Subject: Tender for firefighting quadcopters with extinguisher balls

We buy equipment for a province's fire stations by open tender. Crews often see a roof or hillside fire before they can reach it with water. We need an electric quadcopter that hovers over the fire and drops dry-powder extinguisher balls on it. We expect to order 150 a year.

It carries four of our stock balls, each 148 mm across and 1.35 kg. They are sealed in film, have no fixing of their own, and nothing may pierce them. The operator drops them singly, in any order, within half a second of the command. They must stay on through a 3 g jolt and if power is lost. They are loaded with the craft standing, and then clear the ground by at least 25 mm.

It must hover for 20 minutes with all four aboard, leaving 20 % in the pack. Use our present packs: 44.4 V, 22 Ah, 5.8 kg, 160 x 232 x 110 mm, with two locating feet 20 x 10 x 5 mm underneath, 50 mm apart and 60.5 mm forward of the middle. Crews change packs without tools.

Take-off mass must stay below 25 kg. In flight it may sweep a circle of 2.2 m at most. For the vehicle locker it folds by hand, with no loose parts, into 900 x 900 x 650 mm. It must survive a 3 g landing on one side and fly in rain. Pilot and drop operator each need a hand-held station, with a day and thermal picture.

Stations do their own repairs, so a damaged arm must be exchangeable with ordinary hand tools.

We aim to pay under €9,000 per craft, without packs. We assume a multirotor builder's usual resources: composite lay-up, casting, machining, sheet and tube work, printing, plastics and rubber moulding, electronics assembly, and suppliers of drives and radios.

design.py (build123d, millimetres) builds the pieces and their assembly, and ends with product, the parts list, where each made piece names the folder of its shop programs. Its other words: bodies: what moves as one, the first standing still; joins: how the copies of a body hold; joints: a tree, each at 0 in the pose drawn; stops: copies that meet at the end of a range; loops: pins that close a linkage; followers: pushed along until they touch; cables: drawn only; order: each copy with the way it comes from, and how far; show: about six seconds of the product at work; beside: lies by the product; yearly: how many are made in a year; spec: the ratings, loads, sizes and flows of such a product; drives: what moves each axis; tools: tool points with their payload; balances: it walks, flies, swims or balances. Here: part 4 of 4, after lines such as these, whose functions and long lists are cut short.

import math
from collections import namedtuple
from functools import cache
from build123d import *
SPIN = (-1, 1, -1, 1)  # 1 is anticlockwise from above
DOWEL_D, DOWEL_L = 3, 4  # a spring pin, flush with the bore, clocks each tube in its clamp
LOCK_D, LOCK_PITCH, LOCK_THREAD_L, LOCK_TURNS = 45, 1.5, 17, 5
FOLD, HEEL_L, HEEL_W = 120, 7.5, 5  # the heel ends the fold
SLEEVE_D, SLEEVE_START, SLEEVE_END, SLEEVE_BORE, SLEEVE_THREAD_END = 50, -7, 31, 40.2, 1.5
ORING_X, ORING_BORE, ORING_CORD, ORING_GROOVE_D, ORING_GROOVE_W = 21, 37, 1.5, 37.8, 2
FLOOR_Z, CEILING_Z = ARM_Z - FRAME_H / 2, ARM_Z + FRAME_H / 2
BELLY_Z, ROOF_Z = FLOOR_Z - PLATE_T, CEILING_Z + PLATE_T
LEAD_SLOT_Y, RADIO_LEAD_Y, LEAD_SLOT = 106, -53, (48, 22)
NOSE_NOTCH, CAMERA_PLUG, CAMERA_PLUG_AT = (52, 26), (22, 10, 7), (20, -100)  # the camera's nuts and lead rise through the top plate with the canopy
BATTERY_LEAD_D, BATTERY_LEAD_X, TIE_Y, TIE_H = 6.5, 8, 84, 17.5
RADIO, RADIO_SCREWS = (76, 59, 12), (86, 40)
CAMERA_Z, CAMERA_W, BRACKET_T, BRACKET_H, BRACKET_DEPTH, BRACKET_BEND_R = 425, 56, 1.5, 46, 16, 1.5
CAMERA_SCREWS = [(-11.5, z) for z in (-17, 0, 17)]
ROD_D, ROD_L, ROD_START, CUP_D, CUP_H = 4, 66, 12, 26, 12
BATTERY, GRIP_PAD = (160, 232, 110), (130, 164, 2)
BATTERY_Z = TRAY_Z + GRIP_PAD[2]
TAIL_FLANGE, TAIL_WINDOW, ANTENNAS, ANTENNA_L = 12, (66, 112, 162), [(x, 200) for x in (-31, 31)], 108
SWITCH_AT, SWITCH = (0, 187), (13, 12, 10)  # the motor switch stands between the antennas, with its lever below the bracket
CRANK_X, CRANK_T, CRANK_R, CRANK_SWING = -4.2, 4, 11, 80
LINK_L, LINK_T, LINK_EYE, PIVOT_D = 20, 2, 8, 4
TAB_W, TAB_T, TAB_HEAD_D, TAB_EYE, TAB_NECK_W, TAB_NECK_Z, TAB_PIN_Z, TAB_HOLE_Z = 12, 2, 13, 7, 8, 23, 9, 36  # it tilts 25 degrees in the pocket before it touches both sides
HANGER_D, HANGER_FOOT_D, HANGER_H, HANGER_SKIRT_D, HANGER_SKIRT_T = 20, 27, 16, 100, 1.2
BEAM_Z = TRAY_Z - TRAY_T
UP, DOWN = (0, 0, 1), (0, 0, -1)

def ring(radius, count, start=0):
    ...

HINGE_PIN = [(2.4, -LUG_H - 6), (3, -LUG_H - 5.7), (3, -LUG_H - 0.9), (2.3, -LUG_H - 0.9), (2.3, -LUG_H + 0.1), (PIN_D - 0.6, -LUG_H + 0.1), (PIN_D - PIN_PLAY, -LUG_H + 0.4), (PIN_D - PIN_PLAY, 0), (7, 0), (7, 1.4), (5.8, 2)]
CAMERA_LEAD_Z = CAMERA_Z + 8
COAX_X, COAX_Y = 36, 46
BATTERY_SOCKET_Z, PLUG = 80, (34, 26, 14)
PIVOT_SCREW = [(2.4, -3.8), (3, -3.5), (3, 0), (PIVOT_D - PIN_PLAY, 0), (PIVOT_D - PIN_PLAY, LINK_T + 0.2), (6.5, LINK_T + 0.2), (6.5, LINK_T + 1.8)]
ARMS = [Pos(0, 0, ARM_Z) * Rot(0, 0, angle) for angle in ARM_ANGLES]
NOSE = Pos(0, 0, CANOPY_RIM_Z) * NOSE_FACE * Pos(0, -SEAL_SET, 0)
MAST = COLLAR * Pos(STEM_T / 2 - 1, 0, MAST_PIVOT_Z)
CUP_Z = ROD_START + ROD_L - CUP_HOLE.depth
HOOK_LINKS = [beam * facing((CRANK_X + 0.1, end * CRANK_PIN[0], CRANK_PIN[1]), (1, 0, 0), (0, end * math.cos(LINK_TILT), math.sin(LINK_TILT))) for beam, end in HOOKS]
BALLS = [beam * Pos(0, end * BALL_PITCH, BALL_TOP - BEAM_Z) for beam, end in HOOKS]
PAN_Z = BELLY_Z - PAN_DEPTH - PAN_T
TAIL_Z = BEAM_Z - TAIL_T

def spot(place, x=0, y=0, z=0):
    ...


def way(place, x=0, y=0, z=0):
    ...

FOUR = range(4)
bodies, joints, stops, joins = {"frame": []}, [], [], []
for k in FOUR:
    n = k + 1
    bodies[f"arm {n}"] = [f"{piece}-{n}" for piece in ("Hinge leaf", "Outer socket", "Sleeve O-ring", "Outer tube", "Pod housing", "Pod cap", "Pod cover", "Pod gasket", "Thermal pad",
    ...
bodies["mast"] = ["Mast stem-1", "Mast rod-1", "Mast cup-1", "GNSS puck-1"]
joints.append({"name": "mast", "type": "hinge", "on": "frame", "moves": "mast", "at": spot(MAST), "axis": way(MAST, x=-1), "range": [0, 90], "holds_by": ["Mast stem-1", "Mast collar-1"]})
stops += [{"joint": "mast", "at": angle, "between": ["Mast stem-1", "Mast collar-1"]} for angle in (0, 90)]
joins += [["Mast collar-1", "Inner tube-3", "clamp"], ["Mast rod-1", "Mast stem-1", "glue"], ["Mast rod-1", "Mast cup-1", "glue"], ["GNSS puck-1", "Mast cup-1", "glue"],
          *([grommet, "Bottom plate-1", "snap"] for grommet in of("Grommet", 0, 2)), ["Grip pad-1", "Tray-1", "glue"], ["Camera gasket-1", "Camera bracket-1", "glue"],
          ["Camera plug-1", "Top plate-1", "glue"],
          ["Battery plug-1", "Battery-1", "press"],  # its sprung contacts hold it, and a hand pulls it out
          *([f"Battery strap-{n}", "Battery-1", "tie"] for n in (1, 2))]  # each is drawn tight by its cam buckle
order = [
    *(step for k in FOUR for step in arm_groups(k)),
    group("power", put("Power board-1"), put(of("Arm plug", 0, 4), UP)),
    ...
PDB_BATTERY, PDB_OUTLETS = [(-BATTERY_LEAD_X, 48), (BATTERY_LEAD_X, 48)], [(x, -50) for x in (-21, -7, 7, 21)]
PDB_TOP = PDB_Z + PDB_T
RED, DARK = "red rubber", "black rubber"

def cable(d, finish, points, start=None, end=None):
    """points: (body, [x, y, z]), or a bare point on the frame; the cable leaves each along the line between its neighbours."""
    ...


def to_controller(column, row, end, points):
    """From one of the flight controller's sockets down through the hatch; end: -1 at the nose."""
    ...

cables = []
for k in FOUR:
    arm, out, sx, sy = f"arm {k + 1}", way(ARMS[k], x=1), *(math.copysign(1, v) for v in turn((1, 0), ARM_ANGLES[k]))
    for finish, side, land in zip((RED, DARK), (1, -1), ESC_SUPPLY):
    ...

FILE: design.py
PLUG_END, PLUG_Z, LEAD_LOOP_R = BATTERY[1] / 2 + PLUG[1] - 10, BATTERY_Z + BATTERY_SOCKET_Z, 22
for finish, (x, y) in zip((RED, DARK), PDB_BATTERY):
    loop = [(PLUG_END + 2 + across, PLUG_Z + LEAD_LOOP_R + up) for across, up in ring(LEAD_LOOP_R, 12, -90)[:6]]
    rise = [(132, 373), (120, 380), (112, 387), (LEAD_SLOT_Y, 397), (101, 406), (96.5, 411.3), (90.5, 414.8), (TIE_Y, FLOOR_Z + TIE_H), (TIE_Y - 10, FLOOR_Z + TIE_H), (61, 412.5), (y, PDB_TOP + 3.3)]
    cables.append(cable(BATTERY_LEAD_D, finish, [(x, *at) for at in [(PLUG_END - PLUG[1], PLUG_Z), (PLUG_END - 12, PLUG_Z), *loop, *rise]], (0, 1, 0)))
RADIO_WAY, CAMERA_PLUG_Z = [(RADIO_LEAD_Y - 3, 397), (-45, 389), (-RADIO[1] / 2, 389)], ROOF_Z + CAMERA_PLUG[2] / 2
cables += [
    *(cable(3, finish, to_controller(column, 0, -1, [(0.9 * PDB_OUTLETS[column][0], -56, 432), (*PDB_OUTLETS[column], PDB_TOP + 9)]), end=DOWN) for column, finish in ((0, RED), (1, DARK), (3, RED))),
    cable(2.4, RED, [(*PDB_OUTLETS[2], PDB_TOP + 6), (4, -59, 421), (0, -67, 412), *((0, *at) for at in RADIO_WAY)], UP),
    cable(2.4, "grey rubber", to_controller(1, 1, -1, [(-7, -68, 415), *((-7, *at) for at in RADIO_WAY)])),
    # The camera's lead lies in a loop on the top plate, so that the canopy comes up 120 mm before its plug is parted
    cable(3, DARK, [spot(NOSE, 0, -4.5, CAMERA_LEAD_Z - CAMERA_Z), (0, -160, CAMERA_LEAD_Z), (0, -148, 441), *((*at, CAMERA_PLUG_Z) for at in ((-4, -136), (-18, -126), (-32, -124), (-42, -112), (-32, -100))),
                    (CAMERA_PLUG_AT[0] - CAMERA_PLUG[0] / 2, CAMERA_PLUG_AT[1], CAMERA_PLUG_Z)], (0, 1, 0), (1, 0, 0)),
    cable(3, DARK, [(CAMERA_PLUG_AT[0] + CAMERA_PLUG[0] / 2, CAMERA_PLUG_AT[1], CAMERA_PLUG_Z), (41, -91, CAMERA_PLUG_Z), (36, -79, 446), (22, -72, 430), (9, -68, 411), *((7, *at) for at in RADIO_WAY)], (1, 0, 0)),
    *(cable(1.8, DARK, [(side * (COAX_X - 6), RADIO[1] / 2, 389), (side * (COAX_X - 3), 39, 388), (side * COAX_X, COAX_Y, PAN_Z + 2), (side * COAX_X, COAX_Y + 10, 364), (side * 40, 110, 362),
                        (side * 42, 132, 348), (side * 36, 175, 300), (x, y, 258), (x, y, TAIL_Z + 7)], (0, 1, 0), DOWN) for side, (x, y) in zip((-1, 1), ANTENNAS)),
    cable(2.4, DARK, to_controller(1, 1, 1, [(-14, 78, 434), (-28, 96, 432), spot(ARMS[2], 143, -48, 8), spot(ARMS[2], 158, -35, 9), spot(ARMS[2], 161, -21, 12), spot(ARMS[2], 167, -15, 16), spot(ARMS[2], 173, -12, 30),
                                             ("mast", spot(MAST, -2, -6, 35)), ("mast", spot(MAST, 0, -7, CUP_Z - 12)), ("mast", spot(MAST, 0, -16, CUP_Z + CUP_H))]), end=UP),
    # The motor switch's four cores, two out and two back, pass behind the servos' leads and clear of the battery plug's way out
    cable(2.4, DARK, to_controller(2, 1, 1, [(14, 78, 434), (14.5, 98, 423), (14.5, 110, FLOOR_Z), (24, 131, 362), (29, 142, 325), (18, 168, 285), (3, 186, 264),
                                             (*SWITCH_AT, BEAM_Z + SWITCH[2])]), end=DOWN),
]

BLACK, STEEL = "black anodised", "stainless steel"
ALLOY, STRONG_ALLOY = "aluminium 6061-T6", "aluminium 7075-T6"
FRAME, TUBE_FINISH = STRONG_ALLOY, "dark grey anodised"
FILLED_NYLON = "PA6-GF30"


def made(folder, material, finish, **more):
    return {"folder": folder, "material": material, "finish": finish, **more}


def bought(name, finish, material, grams, **more):
    return {"bought": name, "finish": finish, "material": material, "grams": grams, **more}


def thread(male, d, pitch, start, end):
    return {"male": male, "d": d, "pitch": pitch, "from": list(start), "to": list(end)}


MOTOR_NAME = "frameless brushless outrunner motor 8120, 36 slots, 42 magnets, 125 rpm/V, 48 V 55 A, 90 A for 30 s"
SERVO_NAME, CAMERA_NAME = "metal-geared servo 7.4 V 1.5 N m, 25-tooth spline", "day and thermal camera 12 V 3 W"
BIG_NAME, SMALL_NAME = "hand-held ground station with 7 inch screen", "hand-held ground station with 5.5 inch screen"
product = {
    "name": "Firefighting quadcopter with extinguisher balls",
    "yearly": 150,
    "pieces": {
        "Bottom plate": made("bottom_plate", FRAME, BLACK), "Top plate": made("top_plate", FRAME, BLACK), "Tray": made("tray", FRAME, BLACK), "Controller deck": made("controller_deck", FRAME, BLACK),
        "Inner tube": made("inner_tube", FRAME, TUBE_FINISH), "Outer tube": made("outer_tube", FRAME, TUBE_FINISH), "Leg": made("leg", FRAME, TUBE_FINISH),
        "Skid": made("skid", FRAME, TUBE_FINISH), "Leg brace": made("leg_brace", FRAME, TUBE_FINISH), "Mast rod": made("mast_rod", FRAME, BLACK),
        "Canopy": made("canopy", "ABS", "#15161a paint"), "Belly pan": made("belly_pan", "ABS", "black plastic"),
        "Root clamp": made("root_clamp", ALLOY, BLACK), "Canopy post": made("canopy_post", ALLOY, BLACK),
        "Inner socket": made("inner_socket", ALLOY, BLACK, threads=[thread(True, LOCK_D, LOCK_PITCH, (0, 0, 0), (-LOCK_THREAD_L, 0, 0))]),
        "Hinge leaf": made("hinge_leaf", STRONG_ALLOY, BLACK), "Outer socket": made("outer_socket", ALLOY, BLACK), "Hinge bush": made("hinge_bush", "phosphor bronze", "bronze"),
        "Lock sleeve": made("lock_sleeve", ALLOY, BLACK, threads=[thread(False, LOCK_D, LOCK_PITCH, (SLEEVE_START, 0, 0), (SLEEVE_THREAD_END, 0, 0))]),
        "Pod housing": made("pod_housing", ALLOY, BLACK), "Pod cap": made("pod_cap", ALLOY, BLACK), "Pod cover": made("pod_cover", ALLOY, BLACK),
        "Pod gasket": made("pod_gasket", "silicone", "black rubber"), "Thermal pad": made("thermal_pad", "silicone", "grey rubber"),
        "Phase grommet": made("phase_grommet", "silicone", "black rubber"), "Lead grommet": made("lead_grommet", "silicone", "black rubber"),
        "Motor controller board": made("motor_controller_board", "FR4", "#1f6b3a plastic"), "Power board": made("power_board", "FR4", "#1f6b3a plastic"),
        "Stator carrier": made("stator_carrier", ALLOY, "aluminium"), "Motor bell": made("motor_bell", ALLOY, BLACK), "Motor shaft": made("motor_shaft", "stainless steel 420", STEEL),
        "Shaft retainer": made("shaft_retainer", "stainless steel 303", STEEL), "Inner spacer": made("inner_spacer", ALLOY, "aluminium"),
        "Propeller hub": made("propeller_hub", STRONG_ALLOY, BLACK), "Hub yoke": made("hub_yoke", STRONG_ALLOY, BLACK),
        "Blade bush": made("blade_bush", "phosphor bronze", "bronze"), "Blade washer": made("blade_washer", "acetal (POM)", "black plastic"),
        "Clockwise blade": made("clockwise_blade", FILLED_NYLON, "#303236 plastic"), "Anticlockwise blade": made("anticlockwise_blade", FILLED_NYLON, "#303236 plastic"),
        "Leg socket": made("leg_socket", ALLOY, BLACK), "Tee half": made("tee_half", "PA6-GF30", "black plastic"), "Skid foam": made("skid_foam", "foam", "#2a2a2c rubber"),
        "Tray saddle": made("tray_saddle", ALLOY, BLACK), "Leg cap": made("leg_cap", ALLOY, BLACK), "Strap bar": made("strap_bar", STRONG_ALLOY, BLACK), "Grip pad": made("grip_pad", "rubber EPDM", "black rubber"),
        "Tail bracket": made("tail_bracket", "aluminium 5052-H32", BLACK),
        "Dropper beam": made("dropper_beam", ALLOY, "aluminium"), "Dropper shroud": made("dropper_shroud", "aluminium 5052-H32", BLACK),
        "Crank": made("crank", STRONG_ALLOY, "aluminium"), "Hook link": made("hook_link", "phosphor bronze", "bronze"), "Hook pin": made("hook_pin", "stainless steel 303", STEEL),
        "Hanger tab": made("hanger_tab", "aluminium 5052-H32", "aluminium"), "Hanger cap": made("hanger_cap", "PA12", "#f2541c plastic"),
        "Camera bracket": made("camera_bracket", "aluminium 5052-H32", "aluminium"), "Camera gasket": made("camera_gasket", "rubber EPDM", "black rubber"),
        "Mast collar": made("mast_collar", ALLOY, BLACK), "Mast stem": made("mast_stem", ALLOY, BLACK), "Mast cup": made("mast_cup", ALLOY, BLACK),
        "Stator": bought(MOTOR_NAME, "copper", "electrical steel M270-35A", 290),
        "Magnet ring": bought(MOTOR_NAME, "blackened steel", "mild steel S235", 140),
        "Bearing outer ring": {"bought": "BEARING 6901"}, "Bearing inner ring": {"bought": "BEARING 6901"},
        "Navigation lamp": bought("LED navigation lamp 12 V 1 W", "#d9d4c4 plastic", "PC", 7),
        "Battery": bought("hard-cased lithium smart battery pack 12S 44.4 V 22 Ah with 250 A fuse, protection and thermistor", "black plastic", "PC-ABS V0", 5800),
        "Battery plug": bought("anti-spark battery plug, keyed, 160 A, 300 A for 30 s", "black plastic", "PA6 V0", 28),
        "Arm plug": bought("XT60 plug and board socket, keyed, 30 A, 60 A for a minute", "yellow plastic", "PA6 V0", 9),
        "Battery strap": bought("webbing strap 25 mm with cam buckle, each end bar-tacked round a 4 mm steel rod", "black fabric", "fabric", 31),
        "Flight controller": bought("flight controller 5 V 2.5 W with gyros, barometer, two servo rails and a separately fed motor rail", "dark grey plastic", "ABS", 85),
        "Damping pad": bought("self-adhesive damping foam pad 14 x 14 x 3", "grey rubber", "foam", 0.3),
        "Air radio": bought("control and video radio 2.4 GHz 12 V 6 W", "dark grey paint", ALLOY, 90),
        "Antenna": bought("sleeve dipole antenna 2.4 GHz on a bulkhead jack", "black plastic", "ABS", 11, threads=[thread(True, 6, 0.75, (0, 0, 0), (0, 0, -7))]),
        "GNSS puck": bought("GNSS receiver with compass 5 V 0.5 W", "white plastic", "ABS", 40),
        "Motor switch": bought("sealed two-pole toggle switch with locking lever and M6x0.75 bush", "black plastic", "PA6", 6, threads=[thread(True, 6, 0.75, (0, 0, 0), (0, 0, 7))]),
        "Camera": bought(CAMERA_NAME, "aluminium", ALLOY, 95, threads=[thread(False, 2.5, 0.45, (s * CAMERA_W / 2, y, z), (s * (CAMERA_W / 2 - 7), y, z)) for s in (-1, 1) for y, z in CAMERA_SCREWS]),
        "Camera window": bought(CAMERA_NAME, "clear", "glass", 4),
        "Camera plug": bought("keyed 6-way plug and socket on a self-adhesive base", "black plastic", "PA6", 2),
        "Servo": bought(SERVO_NAME, "black plastic", "PA6-GF30", 56),
        "Servo shaft": bought(SERVO_NAME, STEEL, "stainless steel 304", 4, threads=[thread(False, 3, 0.5, (CRANK_X - 0.5, 0, 0), (CRANK_X - 7.5, 0, 0))]),
        "Pivot screw": bought("slotted shoulder screw M3, shoulder 4 x 2.2", STEEL, "stainless steel 304", 0.8, threads=[thread(True, 3, 0.5, (0, 0, 0), (0, 0, PIVOT_SCREW[0][1]))]),
        "Hinge pin": bought("shoulder screw 12.9 M3, shoulder 4 x 25, nickel-plated", STEEL, "alloy steel 42CrMo4", 3.5, threads=[thread(True, 3, 0.5, (0, 0, HINGE_PIN[2][1]), (0, 0, HINGE_PIN[0][1]))]),
        "Thumb screw": bought("knurled thumb screw DIN 464 M3x12", "blackened steel", "stainless steel 304", 4, threads=[thread(True, 3, 0.5, (0, 0, 0), (0, 0, -12))]),
        "Crank screw": bought("servo horn screw M3x6 with washer head", STEEL, "stainless steel 304", 0.7, threads=[thread(True, 3, 0.5, (0, 0, 0), (0, 0, -6))]),
        "Grommet": bought("oval rubber grommet 48 x 22 for 3 mm panels", "black rubber", "rubber EPDM", 1.9),
        "Arm collar": bought("lipped rubber grommet for 35 mm tube", "black rubber", "rubber EPDM", 2.7),
        "Lead anchor": bought("split cable bung 32 x 10, bore 10", "black rubber", "rubber EPDM", 8),
        "Sealing washer": bought("rubber sealing washer 3 x 7 x 2", "black rubber", "rubber EPDM", 0.08),
        "Lead tie": bought("cable tie 4.8 mm on a pillar mount with M3 brass insert", "black plastic", "PA6", 2.5, threads=[thread(False, 3, 0.5, (0, 0, 0), (0, 0, 7))]),
        "Board pillar": bought("nylon spacer 3.2 x 6", "black plastic", "PA6", 0.2),
        "Hinge washer": bought("shim washer DIN 988 4 x 8 x 0.5", STEEL, "stainless steel 304", 0.15),
        "Hinge spring": bought("conical spring washer DIN 6796 M3, 3.2 x 7 x 0.6, free height 0.85", STEEL, "stainless spring steel 301", 0.15, flexible=True),
        "Bracket washer": bought("large washer ISO 7093 M3", STEEL, "stainless steel 304", 0.35),
        **{piece: bought(f"blind rivet ISO 15977 4 x {length}", "aluminium", "aluminium 5052-H32", 0.5, set=True) for piece, length in (("Inner rivet", 8), ("Outer rivet", 10))},
        "Skid plug": bought("rubber tube plug for 18 x 1 tube", "black rubber", "rubber EPDM", 4),
        "Extinguisher ball": bought("dry-powder fire extinguisher ball 1.3 kg", "#f0481c plastic", "PS", 1350),
        "Pilot radio": bought(BIG_NAME, "#50545c plastic", "PC-ABS", 980), "Pilot screen": bought(BIG_NAME, "#111c3c paint", "glass", 55),
        "Payload radio": bought(SMALL_NAME, "black plastic", "PC-ABS", 490), "Payload screen": bought(SMALL_NAME, "#111c3c paint", "glass", 40),
        "Sleeve O-ring": {"bought": f"ORING {ORING_BORE}x{ORING_CORD}"},
        "Blade spring": bought("wave spring washer 10 x 16 x 0.2, free height 1.5, 70 N/mm", STEEL, "stainless spring steel 301", 0.2, flexible=True),
        "Preload spring": bought("wave spring washer 20.5 x 23.7 x 0.4 for a 24 mm bearing, free height 2.1, 70 N/mm", STEEL, "stainless spring steel 301", 0.35, flexible=True),
        "Tube dowel": bought(f"slotted spring pin ISO 8752 {DOWEL_D} x {DOWEL_L}", STEEL, "stainless spring steel 301", 0.2),
        "Hanger pin": bought(f"slotted spring pin ISO 8752 {DOWEL_D} x {HANGER_D}", STEEL, "stainless spring steel 301", 0.7),
        "Lock washer": bought("wedge-locking washer pair M5", STEEL, "stainless steel 316", 0.5),
        **{piece: {"bought": size, "finish": STEEL} for size, pieces in {
            "ISO10511 M3": ["Hinge nut", "Tee nut", "Leg nut", "Saddle nut", "Bracket nut"],
            "ISO10511 M4": ["Clamp nut", "Bar nut", "Tail nut"],
            "ISO10642 M4x12": ["Beam screw", "Tail screw"],
            "ISO4035 M6x0.75": ["Antenna nut", "Switch nut"],
            "ISO4762 M2.5x6": ["Camera screw"],
            "ISO4762 M3x10": ["Collar screw", "Pinch screw", "Hub screw", "Leg cap screw"],
            "ISO4762 M3x12": ["Pod screw"],
            "ISO4762 M3x25": ["Saddle bolt"],
            "ISO4762 M3x30": ["Tee bolt", "Leg bolt"],
            "ISO4762 M3x8": ["Servo screw"],
            "ISO4762 M4x10": ["Motor screw"],
            "ISO4762 M4x55": ["Clamp bolt"],
            "ISO4762 M5x25": ["Blade bolt"],
            "ISO7380 M3x10": ["Bracket screw", "Cover screw"],
            "ISO7380 M3x12": ["Board screw"],
            "ISO7380 M3x5": ["Deck screw", "Radio screw", "Pan screw"],
            "ISO7380 M3x6": ["Lamp screw", "Shroud screw", "Controller screw"],
            "ISO7380 M3x8": ["Post screw", "Leg socket screw", "Tie screw", "Canopy screw"],
            "ISO7380 M4x16": ["Bar bolt"],
            "ISO7380 M5x12": ["Retainer screw"],
        }.items() for piece in pieces},
    },
    "bodies": bodies, "joins": joins, "joints": joints, "stops": stops,
    "loops": [{"between": [f"link {k + 1}", f"hook {k + 1}"], "at": spot(HOOK_LINKS[k], LINK_L, 0, LINK_T / 2), "axis": way(HOOK_LINKS[k], z=1)} for k in FOUR],
    "followers": [{"joint": f"drop {k + 1}", "between": [f"Hanger tab-{k + 1}", f"Hook pin-{k + 1}"], "toward": 1} for k in FOUR],
    "drives": [*({"joint": f"rotor {k + 1}", "by": [f"Stator-{k + 1}", f"Magnet ring-{k + 1}"], "rated": 3, "peak": 5.2, "speed": 3841 * 6} for k in FOUR),
               *({"joint": f"servo {k + 1}", "by": [f"Servo-{k + 1}", f"Servo shaft-{k + 1}"], "rated": 0.5, "peak": 1.5, "speed": 400} for k in FOUR)],
    "tools": [{"on": f"Hook pin-{k + 1}", "at": spot(BALLS[k], z=TAB_HOLE_Z), "payload_kg": 1.5} for k in FOUR],
    "balances": True,
    "beside": ["Pilot radio-1", "Pilot screen-1", "Payload radio-1", "Payload screen-1"],
    "cables": cables, "order": order,
    "show": [{"move": {f"rotor {k + 1}": 540 * SPIN[k] for k in FOUR}, "seconds": 1.2, "steady": True},
             *({"move": {**{f"rotor {k + 1}": 540 * (2 + j) * SPIN[k] for k in FOUR}, f"servo {n}": CRANK_SWING}, "seconds": 0.7, "steady": True} for j, n in enumerate((1, 3, 2, 4))),
             {"move": {f"rotor {k + 1}": 2880 * SPIN[k] for k in FOUR}, "seconds": 0.6},
             {"move": {**{f"lock {k + 1}": 360 * LOCK_TURNS for k in FOUR}, **{f"blade {k + 1}{letter}": angle for k in FOUR for letter, angle in (("a", 90), ("b", -90))}}, "seconds": 1},
             {"move": {f"fold {k + 1}": FOLD for k in FOUR}, "seconds": 1.5}],
    "spec": {"grams": 23100, "volts": 44.4, "watts": 2350, "run_hours": 0.33,
             "loads": [{"on": "Propeller hub-1", "newtons": 137, "way": UP}, {"on": "Hanger tab-1", "newtons": 45, "way": DOWN},
                       {"in": "Pod cover-1", "bar": 0.01}, {"in": "Canopy-1", "bar": 0.01}]},  # neither holds pressure or bears immersion: they shed rain, and this is wind at 40 m/s
}
